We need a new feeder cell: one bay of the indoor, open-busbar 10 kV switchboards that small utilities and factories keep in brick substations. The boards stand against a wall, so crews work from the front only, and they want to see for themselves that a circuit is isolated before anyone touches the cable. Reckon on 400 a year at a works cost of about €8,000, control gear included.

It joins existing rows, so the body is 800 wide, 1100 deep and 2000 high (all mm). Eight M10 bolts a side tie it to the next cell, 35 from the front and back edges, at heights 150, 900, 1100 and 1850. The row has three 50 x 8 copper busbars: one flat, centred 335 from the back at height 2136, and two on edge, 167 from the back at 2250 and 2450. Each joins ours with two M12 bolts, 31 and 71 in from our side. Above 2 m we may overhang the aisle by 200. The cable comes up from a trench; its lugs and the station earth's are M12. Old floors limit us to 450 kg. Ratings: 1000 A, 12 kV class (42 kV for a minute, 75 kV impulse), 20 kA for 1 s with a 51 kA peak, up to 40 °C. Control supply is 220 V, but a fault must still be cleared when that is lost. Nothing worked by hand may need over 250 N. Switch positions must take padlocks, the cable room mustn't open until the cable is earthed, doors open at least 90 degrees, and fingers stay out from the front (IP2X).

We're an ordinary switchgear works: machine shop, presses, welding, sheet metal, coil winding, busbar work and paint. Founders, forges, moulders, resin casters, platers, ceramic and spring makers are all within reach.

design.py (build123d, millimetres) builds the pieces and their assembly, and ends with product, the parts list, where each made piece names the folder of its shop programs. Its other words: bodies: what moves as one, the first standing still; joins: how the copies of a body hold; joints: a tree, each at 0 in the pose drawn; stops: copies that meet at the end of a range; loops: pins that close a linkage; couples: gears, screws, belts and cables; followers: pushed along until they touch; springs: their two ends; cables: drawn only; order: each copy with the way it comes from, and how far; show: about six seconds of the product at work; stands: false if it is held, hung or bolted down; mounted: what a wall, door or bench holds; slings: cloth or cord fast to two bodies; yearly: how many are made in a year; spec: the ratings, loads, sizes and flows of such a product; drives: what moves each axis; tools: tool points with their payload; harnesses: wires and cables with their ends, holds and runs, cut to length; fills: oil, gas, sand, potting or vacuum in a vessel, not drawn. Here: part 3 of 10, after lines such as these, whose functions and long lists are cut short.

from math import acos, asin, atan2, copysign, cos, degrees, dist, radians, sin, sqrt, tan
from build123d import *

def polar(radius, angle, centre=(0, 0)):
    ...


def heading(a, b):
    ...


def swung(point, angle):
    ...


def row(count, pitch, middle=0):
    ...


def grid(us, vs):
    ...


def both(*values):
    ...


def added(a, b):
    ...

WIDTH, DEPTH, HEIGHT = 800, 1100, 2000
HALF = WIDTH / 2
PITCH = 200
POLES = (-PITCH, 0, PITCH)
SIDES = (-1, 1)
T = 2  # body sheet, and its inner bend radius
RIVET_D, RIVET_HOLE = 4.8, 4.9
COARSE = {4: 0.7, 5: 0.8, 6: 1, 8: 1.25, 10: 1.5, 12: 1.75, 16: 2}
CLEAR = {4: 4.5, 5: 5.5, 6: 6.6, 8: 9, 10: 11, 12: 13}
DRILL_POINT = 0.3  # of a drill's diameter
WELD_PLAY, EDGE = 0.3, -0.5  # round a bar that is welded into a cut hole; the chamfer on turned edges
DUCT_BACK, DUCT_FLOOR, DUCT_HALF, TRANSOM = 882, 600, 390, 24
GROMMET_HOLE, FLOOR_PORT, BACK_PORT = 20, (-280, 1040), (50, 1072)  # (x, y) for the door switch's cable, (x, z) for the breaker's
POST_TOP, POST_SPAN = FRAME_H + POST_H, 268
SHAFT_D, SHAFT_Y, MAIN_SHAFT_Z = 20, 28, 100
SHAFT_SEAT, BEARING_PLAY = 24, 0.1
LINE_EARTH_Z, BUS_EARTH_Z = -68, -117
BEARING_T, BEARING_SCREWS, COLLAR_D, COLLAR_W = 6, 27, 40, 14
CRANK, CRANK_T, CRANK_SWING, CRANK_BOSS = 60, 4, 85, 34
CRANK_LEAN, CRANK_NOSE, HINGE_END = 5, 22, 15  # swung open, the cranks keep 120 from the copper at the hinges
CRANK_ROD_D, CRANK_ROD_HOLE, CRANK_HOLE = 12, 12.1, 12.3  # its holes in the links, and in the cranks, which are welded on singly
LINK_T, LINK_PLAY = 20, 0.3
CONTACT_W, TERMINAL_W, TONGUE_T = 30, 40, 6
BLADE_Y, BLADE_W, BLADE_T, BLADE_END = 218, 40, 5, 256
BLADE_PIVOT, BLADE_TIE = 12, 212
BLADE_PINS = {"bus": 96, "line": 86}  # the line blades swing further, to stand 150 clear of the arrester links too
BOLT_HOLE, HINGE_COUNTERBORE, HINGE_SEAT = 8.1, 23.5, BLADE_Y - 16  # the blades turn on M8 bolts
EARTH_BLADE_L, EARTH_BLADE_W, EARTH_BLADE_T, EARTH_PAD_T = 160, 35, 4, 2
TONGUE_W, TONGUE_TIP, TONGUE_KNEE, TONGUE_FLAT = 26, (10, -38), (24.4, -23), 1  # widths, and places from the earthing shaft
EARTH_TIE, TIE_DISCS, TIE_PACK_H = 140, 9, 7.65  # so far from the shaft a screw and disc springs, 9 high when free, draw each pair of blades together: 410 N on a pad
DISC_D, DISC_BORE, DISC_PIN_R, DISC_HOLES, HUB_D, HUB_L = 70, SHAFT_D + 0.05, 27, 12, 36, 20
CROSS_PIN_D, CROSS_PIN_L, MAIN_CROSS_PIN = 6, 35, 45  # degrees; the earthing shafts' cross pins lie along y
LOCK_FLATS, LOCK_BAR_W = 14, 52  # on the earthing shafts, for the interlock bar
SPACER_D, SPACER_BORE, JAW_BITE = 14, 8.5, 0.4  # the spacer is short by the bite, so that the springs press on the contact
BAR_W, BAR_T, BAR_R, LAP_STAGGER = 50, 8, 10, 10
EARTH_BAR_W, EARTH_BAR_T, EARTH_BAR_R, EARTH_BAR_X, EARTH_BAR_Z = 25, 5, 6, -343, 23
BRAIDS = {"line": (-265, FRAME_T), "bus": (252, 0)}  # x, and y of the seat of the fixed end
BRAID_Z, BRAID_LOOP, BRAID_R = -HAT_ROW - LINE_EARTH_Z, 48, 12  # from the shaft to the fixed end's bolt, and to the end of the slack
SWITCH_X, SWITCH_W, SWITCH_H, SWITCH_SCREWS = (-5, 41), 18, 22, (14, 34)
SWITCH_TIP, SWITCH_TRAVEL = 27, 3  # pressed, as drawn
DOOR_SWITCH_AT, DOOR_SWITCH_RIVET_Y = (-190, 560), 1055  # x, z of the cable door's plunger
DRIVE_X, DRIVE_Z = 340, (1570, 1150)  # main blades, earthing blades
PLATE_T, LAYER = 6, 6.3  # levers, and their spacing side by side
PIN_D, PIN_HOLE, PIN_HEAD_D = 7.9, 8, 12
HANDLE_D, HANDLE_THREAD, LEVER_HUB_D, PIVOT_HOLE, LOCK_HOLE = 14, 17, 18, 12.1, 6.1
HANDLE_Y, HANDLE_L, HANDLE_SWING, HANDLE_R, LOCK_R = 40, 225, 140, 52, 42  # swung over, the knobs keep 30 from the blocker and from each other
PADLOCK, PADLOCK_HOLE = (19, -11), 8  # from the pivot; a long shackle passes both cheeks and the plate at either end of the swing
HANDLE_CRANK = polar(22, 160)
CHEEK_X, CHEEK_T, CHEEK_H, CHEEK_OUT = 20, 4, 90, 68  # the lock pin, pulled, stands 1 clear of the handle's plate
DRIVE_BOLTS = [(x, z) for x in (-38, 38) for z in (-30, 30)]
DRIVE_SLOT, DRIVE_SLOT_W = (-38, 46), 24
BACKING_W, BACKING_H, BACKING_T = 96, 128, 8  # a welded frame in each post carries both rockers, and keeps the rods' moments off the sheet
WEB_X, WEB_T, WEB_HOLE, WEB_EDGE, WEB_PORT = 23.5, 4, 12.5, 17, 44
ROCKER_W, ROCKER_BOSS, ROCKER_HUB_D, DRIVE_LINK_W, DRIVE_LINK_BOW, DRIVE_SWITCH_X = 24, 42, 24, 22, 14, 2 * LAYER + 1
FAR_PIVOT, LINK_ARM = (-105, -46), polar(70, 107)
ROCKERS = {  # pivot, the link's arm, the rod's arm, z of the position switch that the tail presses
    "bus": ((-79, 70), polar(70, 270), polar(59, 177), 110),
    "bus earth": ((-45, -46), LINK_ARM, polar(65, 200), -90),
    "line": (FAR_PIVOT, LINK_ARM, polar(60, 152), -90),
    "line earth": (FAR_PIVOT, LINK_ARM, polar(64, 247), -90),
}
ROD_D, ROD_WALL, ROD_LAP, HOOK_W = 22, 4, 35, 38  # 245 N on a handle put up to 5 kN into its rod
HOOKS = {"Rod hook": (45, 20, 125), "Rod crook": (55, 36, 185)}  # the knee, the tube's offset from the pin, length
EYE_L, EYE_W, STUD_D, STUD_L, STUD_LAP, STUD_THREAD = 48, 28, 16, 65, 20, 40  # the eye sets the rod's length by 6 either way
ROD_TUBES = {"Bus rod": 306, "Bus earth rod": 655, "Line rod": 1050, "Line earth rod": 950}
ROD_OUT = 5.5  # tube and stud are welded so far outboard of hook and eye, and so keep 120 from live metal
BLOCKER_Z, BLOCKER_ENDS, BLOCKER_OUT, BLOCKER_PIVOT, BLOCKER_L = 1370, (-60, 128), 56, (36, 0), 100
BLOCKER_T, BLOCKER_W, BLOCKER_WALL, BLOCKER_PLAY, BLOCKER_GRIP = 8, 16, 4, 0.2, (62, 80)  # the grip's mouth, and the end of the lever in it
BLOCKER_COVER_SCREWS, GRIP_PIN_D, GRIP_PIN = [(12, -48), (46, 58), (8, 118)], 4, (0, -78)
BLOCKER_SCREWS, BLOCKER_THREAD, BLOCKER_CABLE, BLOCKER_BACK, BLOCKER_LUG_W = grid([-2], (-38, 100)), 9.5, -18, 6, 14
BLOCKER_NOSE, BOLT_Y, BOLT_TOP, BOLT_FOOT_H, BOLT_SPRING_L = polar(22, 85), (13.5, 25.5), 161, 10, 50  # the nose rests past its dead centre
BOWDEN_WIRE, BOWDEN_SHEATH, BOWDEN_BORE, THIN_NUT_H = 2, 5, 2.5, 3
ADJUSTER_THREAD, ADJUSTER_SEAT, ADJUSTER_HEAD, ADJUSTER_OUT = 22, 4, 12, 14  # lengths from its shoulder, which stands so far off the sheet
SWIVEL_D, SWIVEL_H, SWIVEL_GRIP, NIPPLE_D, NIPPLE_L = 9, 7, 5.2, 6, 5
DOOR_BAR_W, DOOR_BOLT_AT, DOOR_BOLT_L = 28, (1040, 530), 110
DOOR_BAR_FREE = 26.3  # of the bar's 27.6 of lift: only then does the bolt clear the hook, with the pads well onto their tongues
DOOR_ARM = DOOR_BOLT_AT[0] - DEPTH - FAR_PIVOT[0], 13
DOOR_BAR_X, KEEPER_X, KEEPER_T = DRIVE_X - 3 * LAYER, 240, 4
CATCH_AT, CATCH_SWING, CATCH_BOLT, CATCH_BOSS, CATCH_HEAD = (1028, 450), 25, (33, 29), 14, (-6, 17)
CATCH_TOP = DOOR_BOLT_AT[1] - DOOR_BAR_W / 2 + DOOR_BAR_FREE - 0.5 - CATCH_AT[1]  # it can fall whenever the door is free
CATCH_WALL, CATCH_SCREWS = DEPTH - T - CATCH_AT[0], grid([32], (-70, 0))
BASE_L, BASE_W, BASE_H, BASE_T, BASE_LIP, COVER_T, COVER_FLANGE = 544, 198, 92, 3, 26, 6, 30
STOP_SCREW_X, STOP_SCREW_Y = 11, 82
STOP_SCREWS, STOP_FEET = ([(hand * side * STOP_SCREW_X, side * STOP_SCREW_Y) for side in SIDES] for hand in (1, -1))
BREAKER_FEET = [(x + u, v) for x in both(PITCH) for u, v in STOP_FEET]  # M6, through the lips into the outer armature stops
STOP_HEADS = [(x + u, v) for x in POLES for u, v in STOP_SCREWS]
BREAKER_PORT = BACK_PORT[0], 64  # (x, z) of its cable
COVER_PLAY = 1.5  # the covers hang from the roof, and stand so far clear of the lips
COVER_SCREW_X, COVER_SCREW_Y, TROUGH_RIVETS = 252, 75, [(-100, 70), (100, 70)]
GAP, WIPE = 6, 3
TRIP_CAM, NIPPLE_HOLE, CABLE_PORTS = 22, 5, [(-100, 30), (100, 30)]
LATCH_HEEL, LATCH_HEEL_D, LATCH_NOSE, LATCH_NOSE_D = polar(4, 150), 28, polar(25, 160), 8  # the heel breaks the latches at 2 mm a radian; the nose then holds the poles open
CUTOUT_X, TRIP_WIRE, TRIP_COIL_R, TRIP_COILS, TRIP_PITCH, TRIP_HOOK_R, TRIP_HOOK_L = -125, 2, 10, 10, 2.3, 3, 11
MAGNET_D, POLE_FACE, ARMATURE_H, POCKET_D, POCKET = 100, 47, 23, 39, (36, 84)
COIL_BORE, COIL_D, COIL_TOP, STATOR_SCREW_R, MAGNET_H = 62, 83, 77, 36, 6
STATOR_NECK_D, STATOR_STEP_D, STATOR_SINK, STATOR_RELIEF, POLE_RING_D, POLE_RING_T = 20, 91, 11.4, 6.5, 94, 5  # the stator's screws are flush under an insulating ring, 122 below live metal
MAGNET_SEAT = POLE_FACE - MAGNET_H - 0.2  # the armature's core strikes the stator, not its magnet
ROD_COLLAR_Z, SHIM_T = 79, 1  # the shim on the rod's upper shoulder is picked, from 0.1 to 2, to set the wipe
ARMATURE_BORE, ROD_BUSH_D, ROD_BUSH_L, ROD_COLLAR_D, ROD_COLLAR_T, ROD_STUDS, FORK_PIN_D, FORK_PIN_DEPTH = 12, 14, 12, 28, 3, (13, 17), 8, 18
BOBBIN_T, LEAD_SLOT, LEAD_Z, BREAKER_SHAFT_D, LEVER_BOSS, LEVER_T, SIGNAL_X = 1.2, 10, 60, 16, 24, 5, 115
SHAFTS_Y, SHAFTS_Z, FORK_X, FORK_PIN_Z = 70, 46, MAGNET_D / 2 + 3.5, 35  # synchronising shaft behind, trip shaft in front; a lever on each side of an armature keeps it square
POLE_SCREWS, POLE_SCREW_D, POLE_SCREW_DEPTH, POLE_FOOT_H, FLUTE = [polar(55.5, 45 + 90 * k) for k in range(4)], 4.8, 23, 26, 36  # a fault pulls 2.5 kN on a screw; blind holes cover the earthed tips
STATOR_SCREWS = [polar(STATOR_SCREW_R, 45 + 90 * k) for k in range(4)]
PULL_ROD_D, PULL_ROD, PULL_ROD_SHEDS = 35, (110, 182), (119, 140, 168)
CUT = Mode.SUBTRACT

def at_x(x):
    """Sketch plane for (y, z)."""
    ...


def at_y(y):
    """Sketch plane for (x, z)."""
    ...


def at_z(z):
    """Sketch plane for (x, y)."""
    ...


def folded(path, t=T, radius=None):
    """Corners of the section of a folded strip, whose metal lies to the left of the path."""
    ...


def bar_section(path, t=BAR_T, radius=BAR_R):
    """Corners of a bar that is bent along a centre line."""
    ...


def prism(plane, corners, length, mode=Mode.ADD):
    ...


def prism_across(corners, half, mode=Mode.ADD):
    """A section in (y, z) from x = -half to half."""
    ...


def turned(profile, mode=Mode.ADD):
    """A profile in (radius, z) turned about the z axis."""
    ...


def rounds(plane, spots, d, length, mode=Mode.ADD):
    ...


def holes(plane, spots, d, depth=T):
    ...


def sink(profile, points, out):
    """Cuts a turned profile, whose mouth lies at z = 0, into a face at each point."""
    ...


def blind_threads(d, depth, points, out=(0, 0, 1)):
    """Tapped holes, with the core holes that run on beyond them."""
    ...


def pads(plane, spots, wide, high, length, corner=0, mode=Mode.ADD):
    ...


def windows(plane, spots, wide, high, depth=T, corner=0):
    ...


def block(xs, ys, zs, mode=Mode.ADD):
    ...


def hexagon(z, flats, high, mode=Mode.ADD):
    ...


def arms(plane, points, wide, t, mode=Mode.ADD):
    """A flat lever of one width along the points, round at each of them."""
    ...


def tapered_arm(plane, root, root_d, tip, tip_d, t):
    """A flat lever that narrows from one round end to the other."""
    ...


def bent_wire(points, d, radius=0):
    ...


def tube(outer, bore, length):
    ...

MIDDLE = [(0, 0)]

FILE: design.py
def earth_tongue(earth_z):
    """Its tip gathers earthing blades that are up to 5 out of line; a greased ramp of 2 degrees then spreads them, with 225 N on the handle."""
    edge = [*[(wide / 2, earth_z + z) for wide, z in (TONGUE_TIP, TONGUE_KNEE, (TONGUE_W, TONGUE_FLAT))], (TONGUE_W / 2, -30), (CONTACT_W / 2, -20), (CONTACT_W / 2, HINGE_END)]
    with BuildPart() as tongue:
        prism(at_y(0), edge + [(-x, z) for x, z in reversed(edge)], TONGUE_T)
        holes(at_y(0), MIDDLE, CLEAR[10], TONGUE_T)
    return tongue.part


def make_line_tongue():
    return earth_tongue(LINE_EARTH_Z)


def make_bus_tongue():
    return earth_tongue(BUS_EARTH_Z)


def hinge_block(seat_y):
    pivot = BLADE_Y - POST_TOP
    with BuildPart() as hinge:
        prism_across([(seat_y, -HINGE_END), (pivot + 14, -HINGE_END, 3), (pivot + 14, 32, 5), (pivot - 14, 32, 5), (seat_y, HINGE_END)], CONTACT_W / 2)
        holes(at_y(0), MIDDLE, CLEAR[10], pivot)
        holes(at_y(HINGE_SEAT - POST_TOP), MIDDLE, HINGE_COUNTERBORE, pivot)
        holes(at_x(-CONTACT_W / 2), [(pivot, BLADE_PIVOT)], BOLT_HOLE, CONTACT_W)
    return hinge.part


def make_line_hinge_block():
    return hinge_block(TONGUE_T + BAR_T)


def make_bus_hinge_block():
    return hinge_block(TONGUE_T)


def twin_blade(kind):
    """Origin: its pivot."""
    half, end = BLADE_W / 2, BLADE_END - BLADE_PIVOT
    with BuildPart() as blade:
        prism_across([(-half, -half, 15), (half, -half, 3), (half, end, 3), (-half, end, 3)], BLADE_T / 2)
        holes(at_x(-BLADE_T / 2), [(0, z - BLADE_PIVOT) for z in (BLADE_PIVOT, BLADE_PINS[kind], BLADE_TIE)], BOLT_HOLE, BLADE_T)
    return blade.part


def make_bus_blade():
    return twin_blade("bus")


def make_line_blade():
    return twin_blade("line")


def make_blade_spacer():
    return tube(SPACER_D, SPACER_BORE, CONTACT_W - JAW_BITE)


CRANK_PIN = polar(CRANK, 90 + CRANK_LEAN, (SHAFT_Y, MAIN_SHAFT_Z))
BLADE_LINKS = {kind: dist(CRANK_PIN, (BLADE_Y, z)) for kind, z in BLADE_PINS.items()}  # from eye to eye


def blade_link(length):
    with BuildPart() as link:
        block(both(LINK_T / 2), (0, length), both(8))
        rounds(at_x(-LINK_T / 2), [(0, 0), (length, 0)], 26, LINK_T)
        fillet([edge for edge in link.edges().filter_by(Axis.X) if abs(edge.center().Z) > 7], 10)
        holes(at_x(-LINK_T / 2), MIDDLE, CRANK_ROD_HOLE, LINK_T)
        holes(at_x(-LINK_T / 2), [(length, 0)], BOLT_HOLE, LINK_T)
    return link.part


def make_bus_blade_link():
    return blade_link(BLADE_LINKS["bus"])


def make_line_blade_link():
    return blade_link(BLADE_LINKS["line"])


def make_crank():
    face, pin = at_x(-CRANK_T / 2), polar(CRANK, 90 + CRANK_LEAN)
    with BuildPart() as crank:
        tapered_arm(face, (0, 0), CRANK_BOSS, pin, CRANK_NOSE, CRANK_T)
        holes(face, MIDDLE, SHAFT_D + WELD_PLAY, CRANK_T)
        holes(face, [pin], CRANK_HOLE, CRANK_T)
    return crank.part


CRANK_X = LINK_T / 2 + LINK_PLAY + CRANK_T / 2
CRANK_CLIP_X = PITCH + CRANK_X + CRANK_T / 2


def make_crank_rod():
    r, end = CRANK_ROD_D / 2, CRANK_CLIP_X + 4
    half = [(r, CRANK_CLIP_X), (4.5, CRANK_CLIP_X), (4.5, CRANK_CLIP_X + 1.2), (r, CRANK_CLIP_X + 1.2), (r, end - 0.5), (r - 0.5, end), (0, end)]
    with BuildPart() as rod:
        turned([(u, -v) for u, v in reversed(half)] + half)
    return rod.part


INNER_DISC_X, OUTER_DISC_X = DRIVE_X - 2 * LAYER, DRIVE_X
CROSS_PIN_IN, LOCK_FLATS_X = (PLATE_T + HUB_L) / 2, INNER_DISC_X + PLATE_T / 2


def shaft_blank(start, end):
    with BuildPart() as blank:
        rounds(at_x(start), MIDDLE, SHAFT_D, end - start)
        chamfer(blank.edges().filter_by(GeomType.CIRCLE), 1)
    return blank.part


def shaft(discs, pin_angle, flats_side=0, braid_x=0):
    """Along x. discs: where index discs are pinned on; flats_side: the end that the interlock bar grips; the braid has a flat of its own."""
    ends = [x + PLATE_T / 2 * x / abs(x) for x in discs] + [flats_side * (LOCK_FLATS_X + 15)]
    with BuildPart() as piece:
        add(shaft_blank(min(ends), max(ends)))
        with Locations(*[Pos(x - CROSS_PIN_IN * x / abs(x)) * Rot(X=pin_angle + 90) for x in discs]):
            Cylinder(CROSS_PIN_D / 2, HUB_D, mode=CUT)
        if flats_side:
            for side in SIDES:
                block((flats_side * LOCK_FLATS_X, flats_side * HALF), (side * LOCK_FLATS / 2, side * SHAFT_D), both(SHAFT_D), CUT)
            windows(at_y(LOCK_FLATS / 2), [(braid_x, 0)], EARTH_BAR_W + 1, SHAFT_D, SHAFT_D)
            holes(at_y(-SHAFT_D), [(braid_x, 0)], 10, 2 * SHAFT_D)
    return piece.part

def make_bus_shaft():
    return shaft([-INNER_DISC_X, INNER_DISC_X], MAIN_CROSS_PIN)


def make_line_shaft():
    return shaft([OUTER_DISC_X, -INNER_DISC_X], MAIN_CROSS_PIN)


def make_bus_earth_shaft():
    return shaft([-OUTER_DISC_X], 0, 1, BRAIDS["bus"][0])


def make_line_earth_shaft():
    return shaft([OUTER_DISC_X], 0, -1, BRAIDS["line"][0])


def make_bearing_plate():
    with BuildPart() as plate:
        pads(at_x(-BEARING_T / 2), MIDDLE, 36, 2 * BEARING_SCREWS + 16, BEARING_T, 6)
        holes(at_x(-BEARING_T / 2), MIDDLE, SHAFT_D + BEARING_PLAY, BEARING_T)
        holes(at_x(-BEARING_T / 2), grid([0], both(BEARING_SCREWS)), CLEAR[6], BEARING_T)
    return plate.part


def make_collar():
    """Slit, with its screw across the slit."""
    screw = (SHAFT_D + COLLAR_D) / 4
    with BuildPart() as collar:
        rounds(at_x(-COLLAR_W / 2), MIDDLE, COLLAR_D, COLLAR_W)
        holes(at_x(-COLLAR_W / 2), MIDDLE, SHAFT_D, COLLAR_W)
        windows(at_y(0), MIDDLE, COLLAR_W, 1.6, COLLAR_D)
        holes(at_z(4), [(0, screw)], 9, COLLAR_D)
        rounds(at_z(-4), [(0, screw)], 5, 8)
        rounds(at_z(4), [(0, screw)], 8.5, 5)
    return collar.part


def make_index_disc():
    """The rod is pinned to whichever hole gives the full travel. Origin: the middle of the disc; the hub lies toward -z."""
    t, bore = PLATE_T / 2, DISC_BORE / 2
    with BuildPart() as disc:
        turned([(bore, t), (DISC_D / 2, t, EDGE), (DISC_D / 2, -t, EDGE), (HUB_D / 2, -t, 1), (HUB_D / 2, -t - HUB_L, EDGE), (bore, -t - HUB_L, EDGE)])
        holes(at_z(-t), [polar(DISC_PIN_R, k * 360 / DISC_HOLES) for k in range(DISC_HOLES)], PIN_HOLE, PLATE_T)
        holes(at_x(-HUB_D / 2), [(0, -CROSS_PIN_IN)], CROSS_PIN_D, HUB_D)
    return disc.part


def earth_blade(tie_hole):
    """As it lies on its tongue, which springs it straight."""
    half, face = EARTH_BLADE_W / 2, at_x(-EARTH_BLADE_T / 2)
    with BuildPart() as blade:
        prism_across([(-half, -EARTH_BLADE_L, 2), (half, -EARTH_BLADE_L, 2), (half, half, 16), (-half, half, 16)], EARTH_BLADE_T / 2)
        holes(face, MIDDLE, SHAFT_D + WELD_PLAY, EARTH_BLADE_T)
        holes(face, [(0, -EARTH_TIE)], tie_hole, EARTH_BLADE_T)
    return blade.part


def make_earth_blade():
    return earth_blade(CLEAR[6])


def make_tapped_earth_blade():
    return earth_blade(6)


def make_earth_pad():
    with BuildPart() as pad:
        pads(at_x(-EARTH_PAD_T / 2), [(0, 14)], EARTH_BLADE_W, 28, EARTH_PAD_T, 2)
        holes(at_x(-EARTH_PAD_T / 2), [(0, EARTH_BLADE_L - EARTH_TIE)], CLEAR[6], EARTH_PAD_T)
    return pad.part


def make_braid(kind):
    """It winds onto the earthing shaft as the blades close. Origin: the shaft."""
    seat_y, end = BRAIDS[kind][1], EARTH_BAR_W / 2
    top, low, loop = (LOCK_FLATS + EARTH_BAR_T) / 2, seat_y - SHAFT_Y + EARTH_BAR_T / 2, -BRAID_LOOP - seat_y / 2
    with BuildPart() as braid:
        prism_across(bar_section([(top, end), (top, loop), (low, loop), (low, BRAID_Z + end)], EARTH_BAR_T, BRAID_R), end)
        for y, z in ((top, 0), (low, BRAID_Z)):
            holes(at_y(y - EARTH_BAR_T / 2), [(0, z)], CLEAR[10], EARTH_BAR_T)
    return braid.part


LOCK_PIN = polar(DISC_PIN_R, MAIN_CROSS_PIN, (SHAFT_Y, MAIN_SHAFT_Z))


def interlock_bar(earth_z):
    """Its slot holds the earthing shaft's flats until the main blades are open; the turned flats then hold the bar. Origin: the earthing shaft."""
    pin = (LOCK_PIN[0] - SHAFT_Y, LOCK_PIN[1] - earth_z)
    stroke = 2 * DISC_PIN_R * sin(radians(CRANK_SWING / 2))
    with BuildPart() as bar:
        arms(at_x(-PLATE_T / 2), [(0, -6), (0, stroke)], LOCK_BAR_W, PLATE_T)
        tapered_arm(at_x(-PLATE_T / 2), (0, stroke), LOCK_BAR_W, pin, ROCKER_W, PLATE_T)
        holes(at_x(-PLATE_T / 2), [pin], PIN_HOLE, PLATE_T)
        windows(at_x(-PLATE_T / 2), [(0, 12)], LOCK_FLATS + 1, 48, PLATE_T, 3)
        holes(at_x(-PLATE_T / 2), [(0, stroke)], SHAFT_D + 2, PLATE_T)
    return bar.part


def make_line_interlock():
    return interlock_bar(LINE_EARTH_Z)


def make_bus_interlock():
    return interlock_bar(BUS_EARTH_Z)


# ---------------------------------------------------------------- Hand drives

PLATE = at_x(-PLATE_T / 2)
PIN_GRIP, BLADE_PIN_GRIP = 2 * LAYER, CONTACT_W + 2 * BLADE_T + 0.6


def headed_pin(grip):
    """With a groove for a clip beyond its grip."""
    r, groove, tip = PIN_D / 2, -grip - 0.8, -grip - 2.9
    with BuildPart() as pin:
        turned([(0, 2.5), (PIN_HEAD_D / 2, 2.5), (PIN_HEAD_D / 2, 0), (r, 0), (r, -grip), (3, -grip), (3, groove), (r, groove), (r, tip, EDGE), (0, tip)])
    return pin.part


def make_link_pin():
    return headed_pin(PIN_GRIP)


def make_blade_pin():
    return headed_pin(BLADE_PIN_GRIP)


def make_drive_cheek():
    """Origin: its heel, between the holes for the pivot and the lock pin."""
    half = CHEEK_H / 2
    with BuildPart() as cheek:
        prism(at_z(-half), folded([(0, CHEEK_OUT), (0, 0), (33, 0)], CHEEK_T), CHEEK_H)
        for side in SIDES:
            prism(at_x(0), [(CHEEK_OUT - 16, side * half), (CHEEK_OUT, side * half), (CHEEK_OUT, side * (half - 10))], CHEEK_T, CUT)
        holes(at_x(0), grid([HANDLE_Y], both(LOCK_R / 2)), PIVOT_HOLE, CHEEK_T)
        holes(at_x(0), grid([HANDLE_Y + PADLOCK[0]], both(LOCK_R / 2 + PADLOCK[1])), PADLOCK_HOLE, CHEEK_T)
        holes(at_y(0), [(x - CHEEK_X, z) for x, z in DRIVE_BOLTS if x > 0], CLEAR[8], CHEEK_T)
    return cheek.part


def make_handle_plate():
    """Origin: its pivot. The heel meets the post at one end of the swing, the toe at the other; the disc stands in the post's slot and keeps fingers out."""
    toe = swung((-HANDLE_Y, DRIVE_SLOT[0] - 4), HANDLE_SWING)
    heel = DRIVE_SLOT[1] + 2
    with BuildPart() as plate:
        rounds(PLATE, MIDDLE, 2 * HANDLE_R, PLATE_T)
        prism(PLATE, [(0, 0), (34, 36), (15, 75, 3), (-15, 75, 3), (-HANDLE_Y, heel + 12, 3), (-HANDLE_Y, heel, 3), (-32, 38), (-32, 0, 8), (-14, -22)], PLATE_T)
        prism(PLATE, [(0, 0), polar(HANDLE_R - 1, 1), toe, polar(HANDLE_R - 1, 28)], PLATE_T)
        windows(PLATE, [(0, 60)], HANDLE_D, 60, PLATE_T)
        holes(PLATE, MIDDLE, LEVER_HUB_D + WELD_PLAY, PLATE_T)
        holes(PLATE, [HANDLE_CRANK], PIN_HOLE, PLATE_T)
        holes(PLATE, [polar(LOCK_R, angle - 90) for angle in (0, HANDLE_SWING)], LOCK_HOLE, PLATE_T)
        holes(PLATE, [PADLOCK, swung(PADLOCK, HANDLE_SWING)], PADLOCK_HOLE, PLATE_T)
        notch = (sum(BOLT_Y) / 2 - HANDLE_Y, BLOCKER_Z + BOLT_TOP - DRIVE_Z[0] - 9)  # takes the blocker's bolt at either end of the swing
        for turn in (0, HANDLE_SWING):
            windows(PLATE.rotated((turn, 0, 0)), [notch], BOLT_Y[1] - BOLT_Y[0] + 1.5, 20, PLATE_T)
    return plate.part


def make_handle_hub():
    return tube(LEVER_HUB_D, PIVOT_HOLE, 2 * CHEEK_X - 0.4)


def make_handle_bar():
    with BuildPart() as bar:
        turned([(0, 30), (HANDLE_D / 2, 30), (HANDLE_D / 2, HANDLE_L - HANDLE_THREAD), *threaded_end(12, HANDLE_L - HANDLE_THREAD, HANDLE_L)])
    return bar.part


def make_ball_knob():
    with BuildPart() as knob:
        Sphere(20)
        split(bisect_by=at_z(-17))
        holes(at_z(-17), MIDDLE, 12, 21)
    return knob.part


def make_lock_pin_body():
    with BuildPart() as body:
        hexagon(0, 14, 7)
        rounds(at_z(-20), MIDDLE, 12, 20)
        holes(at_z(-20), MIDDLE, 6.05, 27)
    return body.part


def make_lock_pin():
    with BuildPart() as pin:
        turned([(0, -26), (2.5, -26), (3, -25.5), (3, 7), (7, 7), (6, 18, 6), (12.5, 24, 2), (12.5, 31, 3), (0, 31)])
    return pin.part


LINK_FRONT = added((HANDLE_Y, 0), HANDLE_CRANK)
LINK_BACKS = {name: added(pivot, arm) for name, (pivot, arm, *_) in ROCKERS.items()}
WEB_BACKS = {kind: ROCKERS[f"{kind} earth"][0][0] - WEB_EDGE for kind in ("bus", "line")}


def drive_link(name):
    """Bowed to pass over the handle's hub. Origin: its rear eye."""
    length = dist(LINK_BACKS[name], LINK_FRONT)
    with BuildPart() as link:
        arms(PLATE, [(0, 0), (length - 10, DRIVE_LINK_BOW), (length, 0)], DRIVE_LINK_W, PLATE_T)
        holes(PLATE, [(0, 0), (length, 0)], PIN_HOLE, PLATE_T)
    return link.part


def make_bus_drive_link():
    return drive_link("bus")


def make_bus_earth_drive_link():
    return drive_link("bus earth")


def make_line_drive_link():
    return drive_link("line")


def make_drive_backing():
    """Takes the cheeks' bolts, and backs the sheet where the handle stops. Origin as the drive's."""
    face = at_y(-T - BACKING_T)
    with BuildPart() as plate:
        pads(face, MIDDLE, BACKING_W, BACKING_H, BACKING_T, 4)
        windows(face, [(0, sum(DRIVE_SLOT) / 2)], DRIVE_SLOT_W, DRIVE_SLOT[1] - DRIVE_SLOT[0], BACKING_T, 2)
        holes(face, [(u, v - LOCK_R / 2) for u, v in DRIVE_BOLTS], 8, BACKING_T)
    return plate.part


def drive_web(kind, ports=()):
    """Origin: on the post's face, level with the upper handle's pivot."""
    span, root, (y, z) = DRIVE_Z[0] - DRIVE_Z[1], -T - BACKING_T, ROCKERS[f"{kind} earth"][0]
    upper, lower, end = ROCKERS[kind][0], (y, -span - z), BACKING_H / 2 - 6
    top, ear, back = max(end, upper[1] + WEB_EDGE), upper[0] - WEB_EDGE, WEB_BACKS[kind]
    head = [(ear, top, 15), (ear, upper[1] - WEB_EDGE, 15), (back, upper[1] - 2 * WEB_EDGE, 10)] if ear < back else [(root - 20, top, 10), (back, upper[1] + WEB_EDGE, 15)]
    with BuildPart() as web:
        prism_across([(root, -span - end), (root, end), *[(root - 30, top, 10)] * (top > end), *head, (back, lower[1] - WEB_EDGE, 15), (root - 20, -span - end, 10)], WEB_T / 2)
        holes(at_x(-WEB_T / 2), [upper, lower], WEB_HOLE, WEB_T)
        for port in ports:
            holes(at_x(-WEB_T / 2), [added(lower, port)], WEB_PORT, WEB_T)
    return web.part


def make_bus_drive_web():
    return drive_web("bus")


def make_line_drive_web():
    """The door bar's pin goes in through its port."""
    return drive_web("line", [(DOOR_ARM[0], 0)])


def make_rocker_hub():
    return tube(ROCKER_HUB_D, PIVOT_HOLE, 2 * WEB_X - 0.6)


def rocker(name, other_arm=None):
    pivot, link_arm, rod_arm, switch_z = ROCKERS[name]
    eyes = [link_arm, other_arm or rod_arm]
    with BuildPart() as lever:
        for eye in eyes:
            tapered_arm(PLATE, (0, 0), ROCKER_BOSS, eye, ROCKER_W, PLATE_T)
        arms(PLATE, [(0, 0), (-T - SWITCH_TIP - pivot[0] - 8, switch_z - pivot[1])], 16, PLATE_T)
        holes(PLATE, eyes, PIN_HOLE, PLATE_T)
        holes(PLATE, MIDDLE, ROCKER_HUB_D + WELD_PLAY, PLATE_T)
    return lever.part


def make_bus_rocker():
    return rocker("bus")


def make_bus_earth_rocker():
    return rocker("bus earth")


def make_line_rocker():
    return rocker("line")


def make_line_earth_rocker():
    return rocker("line earth", DOOR_ARM)


def make_line_earth_arm():
    """On the outboard end of the rocker's hub, so that the rod passes the line blades at 120."""
    eye = ROCKERS["line earth"][2]
    with BuildPart() as arm:
        tapered_arm(PLATE, (0, 0), ROCKER_BOSS, eye, ROCKER_W, PLATE_T)
        holes(PLATE, [eye], PIN_HOLE, PLATE_T)
        holes(PLATE, MIDDLE, ROCKER_HUB_D + WELD_PLAY, PLATE_T)
    return arm.part


DOOR_EYE = DOOR_BOLT_AT[0], DRIVE_Z[1] - FAR_PIVOT[1] - DOOR_ARM[1]


def make_door_bar():
    """It slides in the terminal box's floor. Origin: its eye."""
    foot = 0, DOOR_BOLT_AT[1] - DOOR_EYE[1]
    with BuildPart() as bar:
        arms(PLATE, [(0, 0), foot], DOOR_BAR_W, PLATE_T)
        holes(PLATE, MIDDLE, PIN_HOLE, PLATE_T)
        holes(PLATE, [foot], CLEAR[10], PLATE_T)
    return bar.part


def make_door_keeper():
    """Welded to the cable door; the bolt lies in its hook, and is lifted out. Its finger pushes the catch back. Origin: the bolt's axis."""
    reach, throat, hook = DEPTH - T - DOOR_BOLT_AT[0], 7, DOOR_BAR_FREE - 5
    finger, tip = CATCH_AT[0] + swung(CATCH_BOLT, CATCH_SWING)[0] + 5 - DOOR_BOLT_AT[0], CATCH_AT[1] + CATCH_BOLT[1] - 7 - DOOR_BOLT_AT[1]
    with BuildPart() as keeper:
        prism_across([(reach - 10, 20, 5), (15, -throat, 10), (-throat, -throat, 4), (-throat, hook, 0.5), (-22, hook, 3), (-22, -20, 8),
                      (finger, -20, 4), (finger, tip, 2), (finger + 12, tip, 2), (finger + 12, -20, 4), (reach, -20), (reach, 20)], KEEPER_T / 2)
    return keeper.part


def make_door_catch():
    """As it has fallen, with its nose on the post. The bar bears ahead of the pivot, and so holds it in."""
    boss, (rear, front) = CATCH_BOSS, CATCH_HEAD
    low, high = row(2, 30, CATCH_BOLT[1])
    with BuildPart() as catch:
        prism_across([(-boss, -boss, 13), (front, -boss, 13), (CATCH_WALL, low, 4), (CATCH_WALL, high, 4), (front, high, 6), (front, CATCH_TOP, 2), (rear, CATCH_TOP, 2), (-boss, low)], PLATE_T / 2)
        holes(PLATE, MIDDLE, PIN_HOLE, PLATE_T)
        holes(PLATE, [CATCH_BOLT], 10, PLATE_T)
    return catch.part


def make_catch_bracket():
    """Origin: the catch's pivot."""
    face, (x, low) = -PLATE_T / 2, CATCH_SCREWS[0]
    with BuildPart() as bracket:
        prism(at_z(low - CATCH_BOSS), folded([(x + 16, CATCH_WALL), (face, CATCH_WALL), (face, -CATCH_BOSS)], PLATE_T), 2 * CATCH_BOSS - low)
        prism(PLATE, [(-CATCH_BOSS, -CATCH_BOSS), (-CATCH_BOSS, low - CATCH_BOSS), (CATCH_WALL - 36, low - CATCH_BOSS)], PLATE_T, CUT)
        holes(PLATE, MIDDLE, PIN_HOLE, PLATE_T)
        holes(at_y(CATCH_WALL - PLATE_T), CATCH_SCREWS, 10, PLATE_T)
    return bracket.part


def weld_slot(d):
    """The width of the slot in which a round bar lies outboard of a plate."""
    return 2 * sqrt((d / 2) ** 2 - (ROD_OUT - PLATE_T / 2) ** 2) + WELD_PLAY


def rod_hook(name):
    """Origin: its pin. It runs toward +y; the tube is welded into its slot."""
    knee, offset, length = HOOKS[name]
    with BuildPart() as hook:  # one plate in place of a fork, so that it passes the disc's hub
        tapered_arm(PLATE, (knee, offset), HOOK_W, (0, 0), ROCKER_W, PLATE_T)
        pads(PLATE, [((knee + length) / 2, offset)], length - knee, HOOK_W, PLATE_T)
        windows(PLATE, [(length, offset)], 2 * ROD_LAP, weld_slot(ROD_D), PLATE_T)
        holes(PLATE, MIDDLE, PIN_HOLE, PLATE_T)
    return hook.part


def make_rod_hook():
    return rod_hook("Rod hook")


def make_rod_crook():
    return rod_hook("Rod crook")


def make_rod_eye():
    """Origin: its pin. The stud is welded into its slot."""
    with BuildPart() as eye:
        rounds(PLATE, MIDDLE, EYE_W, PLATE_T)
        pads(PLATE, [(EYE_L / 2, 0)], EYE_L, EYE_W, PLATE_T)
        windows(PLATE, [(EYE_L, 0)], 2 * STUD_LAP, weld_slot(STUD_D), PLATE_T)
        holes(PLATE, MIDDLE, PIN_HOLE, PLATE_T)
    return eye.part


def rod_tube(name):
    r, bore, length = ROD_D / 2, ROD_D / 2 - ROD_WALL, ROD_TUBES[name]
    with BuildPart() as pipe:
        turned([(bore, 0), (r, 0), (r, length), (STUD_D / 2, length), (STUD_D / 2, length - STUD_THREAD), (bore, length - STUD_THREAD)])
    return pipe.part


def make_bus_rod():
    return rod_tube("Bus rod")


def make_bus_earth_rod():
    return rod_tube("Bus earth rod")


def make_line_rod():
    return rod_tube("Line rod")


def make_line_earth_rod():
    return rod_tube("Line earth rod")


def make_position_switch():
    with BuildPart() as case:
        pads(at_z(0), [(sum(SWITCH_X) / 2, 0)], SWITCH_X[1] - SWITCH_X[0], SWITCH_W, SWITCH_H, 2)
        holes(at_z(10), MIDDLE, 6.1, SWITCH_H)
        holes(at_z(0), grid(SWITCH_SCREWS, [0]), 4, 8)
    return case.part


def make_switch_plunger():
    with BuildPart() as plunger:
        turned([(0, 12), (3, 12), (3, SWITCH_TIP, 2), (0, SWITCH_TIP)])
    return plunger.part


def make_switch_bracket():
    """Hangs the cable door's switch under the terminal box. Origin: behind the plunger."""
    top, rivets, xs = DUCT_FLOOR - DOOR_SWITCH_AT[1], DOOR_SWITCH_RIVET_Y + T + SWITCH_TIP - DEPTH, [-u for u in SWITCH_SCREWS]
    with BuildPart() as bracket:
        prism(at_x(xs[1] - 10), folded([(0, -SWITCH_W / 2), (0, top), (rivets - 10, top)]), xs[0] - xs[1] + 20)
        holes(at_y(-T), grid(xs, [0]), CLEAR[4])
        holes(at_z(top - T), grid(xs, [rivets]), RIVET_HOLE)
    return bracket.part


# ---------------------------------------------------------------- Blockers

ROOM_HALF, BLOCKER_HALF = BLOCKER_T / 2 + BLOCKER_PLAY, BLOCKER_T / 2 + BLOCKER_PLAY + BLOCKER_WALL
BOLT_SOLE, BOLT_STROKE = BLOCKER_NOSE[1] + BLOCKER_W / 2, BLOCKER_NOSE[1] - BLOCKER_NOSE[0]
BOLT_SPRING_AT, BLOCKER_LUG = (BOLT_Y[1] + ROOM_HALF + BLOCKER_PLAY, BOLT_SOLE + BOLT_FOOT_H), polar(TRIP_CAM, 225)
BLOCKER_OUTLINE = [(0, BLOCKER_ENDS[0]), (BLOCKER_OUT, BLOCKER_ENDS[0], 20), (BLOCKER_OUT, BLOCKER_ENDS[1], 45), (0, BLOCKER_ENDS[1])]


def blocker_room():
    """Corners of the pocket for lever, bolt and spring; two of its walls stop the lever."""
    r, half, out, low, high = 3.2, BLOCKER_W / 2, BLOCKER_OUT + 8, BLOCKER_ENDS[0] - 8, BLOCKER_ENDS[1] + 8
    rear, front, rest = BOLT_Y[0] - BLOCKER_PLAY, BOLT_Y[1] + BLOCKER_PLAY, BLOCKER_PIVOT[0] - half
    guide, spring_seat = added(BOLT_SPRING_AT, (ROOM_HALF, BOLT_SPRING_L))
    return [(rest, low), (out, low), (out, half), (47, half, 1), (47, 44, r), (guide, 44, 1), (guide, spring_seat - 8), (guide + 4, spring_seat - 8, r), (guide + 4, spring_seat, r),
            (front, spring_seat), (front, high), (rear, high), (rear, 24, 1), (BLOCKER_BACK, 24, r), (BLOCKER_BACK, -30, r), (rest, -30, 1)]


def make_blocker_case():
    thick = BLOCKER_HALF + ROOM_HALF
    with BuildPart() as case:
        prism(at_x(-BLOCKER_HALF), BLOCKER_OUTLINE, thick)
        prism_across(blocker_room(), ROOM_HALF, CUT)
        holes(at_x(-BLOCKER_HALF), [BLOCKER_PIVOT], FORK_PIN_D, BLOCKER_WALL)
        holes(at_x(-BLOCKER_HALF), BLOCKER_COVER_SCREWS, 4, thick)
        holes(at_y(0), [(0, BLOCKER_CABLE)], 6, BLOCKER_BACK)
        blind_threads(5, BLOCKER_THREAD, [(x, 0, z) for x, z in BLOCKER_SCREWS], (0, -1, 0))
    return case.part


def make_blocker_cover():
    with BuildPart() as cover:
        prism(at_x(ROOM_HALF), BLOCKER_OUTLINE, BLOCKER_WALL)
        holes(at_x(ROOM_HALF), [BLOCKER_PIVOT], BOLT_HOLE, BLOCKER_WALL)
        holes(at_x(ROOM_HALF), BLOCKER_COVER_SCREWS, CLEAR[4], BLOCKER_WALL)
    return cover.part


def blocker_lever_blank():
    face = at_x(-BLOCKER_T / 2)
    with BuildPart() as lever:
        arms(face, [BLOCKER_NOSE, (0, 0), (0, -BLOCKER_GRIP[1])], BLOCKER_W, BLOCKER_T)
        arms(face, [(0, BLOCKER_LUG[1]), BLOCKER_LUG], BLOCKER_LUG_W, BLOCKER_T)
        holes(face, MIDDLE, BOLT_HOLE, BLOCKER_T)
        holes(face, [BLOCKER_LUG], NIPPLE_HOLE, BLOCKER_T)
        holes(face, [GRIP_PIN], GRIP_PIN_D, BLOCKER_T)
    return lever.part


def make_blocker_lever():
    """Origin: its pivot."""
    with BuildPart() as lever:
        add(blocker_lever_blank())
        block(both(BOWDEN_BORE / 2), (-TRIP_CAM - BLOCKER_LUG_W, BLOCKER_LUG[0] + BOWDEN_BORE / 2), (0, -2 * TRIP_CAM), CUT)  # the wire leaves its barrel by this slit
    return lever.part


def make_blocker_grip():
    (mouth, end), tight = BLOCKER_GRIP, 0.06
    with BuildPart() as grip:
        prism_across([(-12, -mouth, 3), (-21, -mouth - 16, 6), (-21, -BLOCKER_L, 6), (21, -BLOCKER_L, 6), (21, -mouth - 16, 6), (12, -mouth, 3)], 10)
        arms(at_x((tight - BLOCKER_T) / 2), [(0, 0), (0, -end)], BLOCKER_W - tight, BLOCKER_T - tight, CUT)
        holes(at_x(-10), [GRIP_PIN], GRIP_PIN_D, 20)
    return grip.part


def make_blocker_bolt():
    (rear, front), shoulder = BOLT_Y, BOLT_SPRING_AT[1]
    with BuildPart() as bolt:
        prism_across([(rear, BOLT_SOLE), (43, BOLT_SOLE, 2), (43, shoulder, 2), (front, shoulder), (front, BOLT_TOP, -1), (rear, BOLT_TOP, -1)], BLOCKER_T / 2)
    return bolt.part


def make_bolt_spring():
    return coil_spring("Bolt spring")


def make_cable_adjuster():
    """With its lock nut, whose face is the origin."""
    tip = ADJUSTER_OUT - ADJUSTER_THREAD
    with BuildPart() as adjuster:
        rounds(at_z(tip), MIDDLE, 6, ADJUSTER_THREAD)
        hexagon(0, 10, THIN_NUT_H)
        hexagon(ADJUSTER_OUT, 8, ADJUSTER_HEAD)
        holes(at_z(tip), MIDDLE, BOWDEN_BORE, ADJUSTER_THREAD + ADJUSTER_SEAT)
        holes(at_z(ADJUSTER_OUT + ADJUSTER_SEAT), MIDDLE, BOWDEN_SHEATH + 0.2, ADJUSTER_HEAD)
    return adjuster.part


def swivel_blank():
    r, groove, tip = NIPPLE_HOLE / 2 - 0.1, -SWIVEL_GRIP - 0.8, -SWIVEL_GRIP - 2.6
    with BuildPart() as blank:
        turned([(0, SWIVEL_H), (SWIVEL_D / 2, SWIVEL_H), (SWIVEL_D / 2, 0), (r, 0), (r, -SWIVEL_GRIP), (2, -SWIVEL_GRIP), (2, groove), (r, groove), (r, tip, EDGE), (0, tip)])
    return blank.part


def make_cable_swivel():
    with BuildPart() as swivel:
        add(swivel_blank())
        holes(at_x(-SWIVEL_D / 2), [(0, SWIVEL_H / 2)], BOWDEN_BORE, SWIVEL_D)
    return swivel.part


def make_cable_nipple():
    return tube(NIPPLE_D, BOWDEN_WIRE, NIPPLE_L)


# ---------------------------------------------------------------- Vacuum breaker

BASE_ROOF = BASE_H - BASE_T
ARMATURE_Z, STATOR_STEP = POLE_FACE - ARMATURE_H, BASE_ROOF - COVER_T - 0.5
STOP_T, ROD_TOP = ARMATURE_Z - GAP - WIPE - BASE_T, PULL_ROD[0] - SHIM_T
CUTOUT_ANGLE = 180 - degrees(asin((BASE_ROOF - SWITCH_TIP - 6 - SHAFTS_Z) / TRIP_CAM))  # of the cam whose switch cuts the close order off while the breaker is blocked
CUTOUT_Y = SHAFTS_Y + polar(TRIP_CAM, CUTOUT_ANGLE)[0]
SIGNAL_TIP = SHAFTS_Y, BASE_ROOF - SWITCH_TIP - 11 - SHAFTS_Z


STATOR_SINKS = [(x + u, v, BASE_H) for x in POLES for u, v in STATOR_SCREWS]


def breaker_base_blank():
    half = BASE_W / 2
    with BuildPart() as base:
        prism_across(folded([(half - BASE_LIP, 0), (half, 0), (half, BASE_H), (-half, BASE_H), (-half, 0), (BASE_LIP - half, 0)], BASE_T), BASE_L / 2)
        for spots, d in ((MIDDLE, STATOR_NECK_D + 0.6), (STATOR_SCREWS + POLE_SCREWS, CLEAR[5])):
            holes(at_z(BASE_ROOF), [(x + u, v) for x in POLES for u, v in spots], d, BASE_T)
        holes(at_z(BASE_ROOF), grid(both(COVER_SCREW_X), both(COVER_SCREW_Y)), CLEAR[6], BASE_T)
        holes(at_z(0), BREAKER_FEET + STOP_HEADS, CLEAR[6], BASE_T)
        holes(at_y(half - BASE_T), TROUGH_RIVETS, RIVET_HOLE, BASE_T)
        holes(at_y(half - BASE_T), CABLE_PORTS, CLEAR[6], BASE_T)  # for the adjusters of the blockers' cables
        holes(at_y(half - BASE_T), [BREAKER_PORT], GROMMET_HOLE + 6, BASE_T)
        holes(at_z(BASE_ROOF), grid([SIGNAL_X], SWITCH_SCREWS) + [(CUTOUT_X + u, CUTOUT_Y) for u in SWITCH_SCREWS], CLEAR[4], BASE_T)
    return base.part


def make_breaker_base():
    with BuildPart() as base:
        add(breaker_base_blank())
        sink([(0, 0), (STATOR_SINK / 2, 0), (0, -STATOR_SINK / 2)], STATOR_SINKS, (0, 0, 1))
    return base.part


def make_breaker_cover():
    """Origin: under the middle of its outer face."""
    end, half = BASE_L / 2, BASE_W / 2 - 2 * BASE_T
    with BuildPart() as cover:
        prism(at_y(0.5 - half), folded([(0, BASE_T + COVER_PLAY), (0, BASE_ROOF), (-COVER_FLANGE, BASE_ROOF)], COVER_T), 2 * half - 1)
        block((-COVER_T, 0), both(half + 2), (8, BASE_H - 17))
        holes(at_x(-COVER_T), grid(both(SHAFTS_Y), [SHAFTS_Z]), 10, COVER_T)
        holes(at_z(BASE_ROOF - COVER_T), grid([COVER_SCREW_X - end], both(COVER_SCREW_Y)), 6, COVER_T)
        windows(at_z(BASE_ROOF - COVER_T), [(PITCH - end, 0)], STATOR_STEP_D + 2, MAGNET_D, COVER_T, 3)  # clears the outer pole's stator and screws
    return cover.part

def make_breaker_trough():
    with BuildPart() as trough:
        prism_across(folded([(25, BASE_H - 2), (0, BASE_H - 2), (0, 2), (25, 2)]), BASE_L / 2)
        holes(at_y(0), TROUGH_RIVETS, RIVET_HOLE)
        holes(at_y(0), CABLE_PORTS, CLEAR[6])
        holes(at_y(0), [BREAKER_PORT], GROMMET_HOLE)
    return trough.part


def make_stator():
    """Its neck centres it in the base's roof, and holds the rod's bush; the coil's leads slide into a slot."""
    r, bore, neck, floor, top = MAGNET_D / 2, ROD_BUSH_D / 2, STATOR_NECK_D / 2, POCKET[1], POCKET[1] + ROD_BUSH_L
    with BuildPart() as stator:
        turned([(bore, top), (neck, top, EDGE), (neck, BASE_ROOF), (STATOR_STEP_D / 2, BASE_ROOF, EDGE), (STATOR_STEP_D / 2, STATOR_STEP, 0.6), (r, STATOR_STEP, EDGE),
                (r, POLE_FACE), (POCKET_D / 2, POLE_FACE, EDGE), (POCKET_D / 2, floor, 0.6), (bore, floor)])
        turned([(COIL_BORE / 2, POLE_FACE), (COIL_D / 2, POLE_FACE), (COIL_D / 2, COIL_TOP), (COIL_BORE / 2, COIL_TOP)], CUT)
        holes(at_z(COIL_TOP), STATOR_SCREWS, 5, BASE_ROOF - COIL_TOP)
        sink([(0, 0), (STATOR_RELIEF / 2, 0), (0, -STATOR_RELIEF / 2)], [(*at, BASE_ROOF) for at in STATOR_SCREWS], (0, 0, 1))
        block(both(LEAD_SLOT / 2), (COIL_D / 2 - 2, r), (POLE_FACE, LEAD_Z + LEAD_SLOT / 2), CUT)
    return stator.part


def make_ring_magnet():
    return tube(MAGNET_D, COIL_D, MAGNET_H)


COIL_H = COIL_TOP - POLE_FACE - 1


def coil_section():
    """The room between the former's flanges."""
    barrel, rim = COIL_BORE / 2 + 0.3 + BOBBIN_T, COIL_D / 2 - 0.2
    return [(rim, BOBBIN_T), (barrel, BOBBIN_T + 0.4, 0.5), (barrel, COIL_H - BOBBIN_T - 0.4, 0.5), (rim, COIL_H - BOBBIN_T)]


def make_coil_former():
    bore, rim = COIL_BORE / 2 + 0.1, coil_section()[0][0]
    with BuildPart() as former:
        turned([(bore, 0), (rim, 0), *coil_section(), (rim, COIL_H), (bore + 0.3, COIL_H)])
    return former.part


def make_actuator_coil():
    with BuildPart() as coil:
        turned(coil_section())
    return coil.part


def make_armature():
    r, bore, core = MAGNET_D / 2, ARMATURE_BORE / 2, COIL_BORE / 2
    with BuildPart() as armature:
        turned([(bore, ARMATURE_Z), (r, ARMATURE_Z, EDGE), (r, MAGNET_SEAT), (core, MAGNET_SEAT, 1), (core, POLE_FACE, EDGE), (POCKET_D / 2, POLE_FACE, EDGE),
                (POCKET_D / 2, POCKET[0], 0.6), (bore, POCKET[0])])
        for side in SIDES:
            sink([(0, 0), (FORK_PIN_D / 2, 0), (FORK_PIN_D / 2, -FORK_PIN_DEPTH), (0, -FORK_PIN_DEPTH - DRILL_POINT * FORK_PIN_D)], [(side * r, 0, FORK_PIN_Z)], (side, 0, 0))
    return armature.part


def threaded_end(d, shoulder, tip):
    """Corners of a turned profile, from the relief at a shoulder to the axis at the thread's tip."""
    root, relief = d / 2 - 0.7 * COARSE[d], shoulder + 2 * COARSE[d] * (1 if tip > shoulder else -1)
    return [(root, shoulder), (root, relief), (d / 2, relief), (d / 2, tip, -1), (0, tip)]


def make_armature_rod():
    """The armature slides on it by the wipe, between the contact spring and the nut."""
    r, collar, nut, top = ARMATURE_BORE / 2 - 0.04, ROD_COLLAR_D / 2, ARMATURE_Z - WIPE, ROD_TOP
    with BuildPart() as rod:
        turned([*reversed(threaded_end(10, nut, nut - ROD_STUDS[0])), (r, nut), (r, ROD_COLLAR_Z, 0.5), (collar, ROD_COLLAR_Z), (collar, ROD_COLLAR_Z + ROD_COLLAR_T),
                (r, ROD_COLLAR_Z + ROD_COLLAR_T, 0.5), (r, top), *threaded_end(10, top, top + ROD_STUDS[1])])
    return rod.part


# The contact spring gives 1270 N as the contacts touch and 1820 N wiped, against 1160 N of blow-off at 51 kA; the opening spring 330 N
SPRINGS = {"Opening spring": (37, 3.5, POCKET[1] - POCKET[0]), "Contact spring": (28, 5.5, ROD_COLLAR_Z - POCKET[0]),  # outside, wire, fitted length
           "Bolt spring": (BLOCKER_T, 1, BOLT_SPRING_L)}


def coil_spring(name):
    outer, wire, length = SPRINGS[name]
    return tube(outer, outer - 2 * wire, length)


def make_opening_spring():
    return coil_spring("Opening spring")


def make_contact_spring():
    return coil_spring("Contact spring")


def make_armature_stop():
    with BuildPart() as stop:
        pads(at_z(0), MIDDLE, 40, 2 * STOP_SCREW_Y + 16, STOP_T, 3)
        holes(at_z(0), MIDDLE, 22, STOP_T)
        holes(at_z(0), STOP_SCREWS + STOP_FEET, 6, STOP_T)
    return stop.part


def make_breaker_shaft():
    shoulder, end = BASE_L / 2 - COVER_T - 0.2, BASE_L / 2 + 2
    half = [(BREAKER_SHAFT_D / 2, shoulder), (4.95, shoulder), (4.95, end - 0.5), (4.45, end), (0, end)]
    with BuildPart() as piece:
        turned([(u, -v) for u, v in reversed(half)] + half)
    return piece.part


FORK_PIN, LEVER = (SHAFTS_Y, FORK_PIN_Z - SHAFTS_Z), at_x(-LEVER_T / 2)


def sync_lever(tail=None):
    """Origin: the synchronising shaft. The armature's pin runs in its slot."""
    slot = [polar(d, heading((0, 0), FORK_PIN), FORK_PIN) for d in (-2, 4)]
    with BuildPart() as lever:
        tapered_arm(LEVER, (0, 0), LEVER_BOSS, slot[1], 20, LEVER_T)
        if tail:
            tapered_arm(LEVER, slot[1], 20, tail, 12, LEVER_T)
        arms(LEVER, slot, FORK_PIN_D + 0.2, LEVER_T, CUT)
        holes(LEVER, MIDDLE, BREAKER_SHAFT_D + WELD_PLAY, LEVER_T)
    return lever.part


def make_sync_lever():
    return sync_lever()


def make_trip_lever():
    return sync_lever((2 * SHAFTS_Y - 2, 3 - TRIP_CAM))


def make_signal_lever():
    """Presses the auxiliary switch while the poles are closed, and pulls the semaphore's cable."""
    with BuildPart() as lever:
        tapered_arm(LEVER, (0, 0), LEVER_BOSS, SIGNAL_TIP, 22, LEVER_T)
        holes(LEVER, [SIGNAL_TIP], NIPPLE_HOLE, LEVER_T)
        holes(LEVER, MIDDLE, BREAKER_SHAFT_D + WELD_PLAY, LEVER_T)
    return lever.part


def make_trip_cam():
    with BuildPart() as cam:
        arms(LEVER, [(0, 0), (-TRIP_CAM, 0)], 12, LEVER_T)
        rounds(LEVER, MIDDLE, LEVER_BOSS, LEVER_T)
        holes(LEVER, MIDDLE, BREAKER_SHAFT_D + WELD_PLAY, LEVER_T)
        holes(LEVER, [(-TRIP_CAM, 0)], NIPPLE_HOLE, LEVER_T)
    return cam.part


def make_latch_cam():
    with BuildPart() as cam:
        tapered_arm(LEVER, LATCH_HEEL, LATCH_HEEL_D, LATCH_NOSE, LATCH_NOSE_D, LEVER_T)
        rounds(LEVER, MIDDLE, LEVER_BOSS, LEVER_T)
        holes(LEVER, MIDDLE, BREAKER_SHAFT_D + WELD_PLAY, LEVER_T)
    return cam.part


TRIP_START = 45  # where the coils begin
TRIP_LEGS = (BASE_W / 2 - BASE_T - SHAFTS_Y) * sqrt(2) - TRIP_COIL_R - TRIP_WIRE / 2, sqrt(TRIP_CAM**2 - TRIP_COIL_R**2)
TRIP_WOUND = 360 * TRIP_COILS + CUTOUT_ANGLE - degrees((NIPPLE_HOLE - TRIP_WIRE) / 2 / TRIP_CAM + atan2(TRIP_LEGS[1], TRIP_COIL_R)) - TRIP_START
TRIP_SPRING_L = TRIP_WOUND / 360 * TRIP_PITCH
TRIP_TIPS = [(x, *polar(leg, angle + 90 * side, polar(TRIP_COIL_R, angle)))
             for x, leg, angle, side in zip((0, TRIP_SPRING_L + TRIP_HOOK_L), TRIP_LEGS, (TRIP_START, TRIP_START + TRIP_WOUND), SIDES)]


def make_trip_spring():
    """Turns the trip shaft back: one leg lies on the base's wall, the other hooks into a cam."""
    (tail, hook), r = TRIP_TIPS, TRIP_WIRE / 2 + 0.05
    with BuildPart() as spring:
        rounds(at_x(-r), MIDDLE, 2 * (TRIP_COIL_R + r), TRIP_SPRING_L + 2 * r)
        holes(at_x(-r), MIDDLE, 2 * (TRIP_COIL_R - r), TRIP_SPRING_L + 2 * r)
        bent_wire([tail, (0, *polar(TRIP_COIL_R, TRIP_START))], TRIP_WIRE)
        bent_wire([hook, (TRIP_SPRING_L, *hook[1:]), (TRIP_SPRING_L, *polar(TRIP_COIL_R, TRIP_START + TRIP_WOUND))], TRIP_WIRE, TRIP_HOOK_R)
    return spring.part


def make_pole_ring():
    return tube(POLE_RING_D, STATOR_NECK_D + 0.4, POLE_RING_T)


STUD_COLLAR_D, STUD_COLLAR, STUD_SLEEVE_D = 30, (206, 214), 17  # the resin runs up the stud to this collar, so that the way through the air to earth is 125 and more
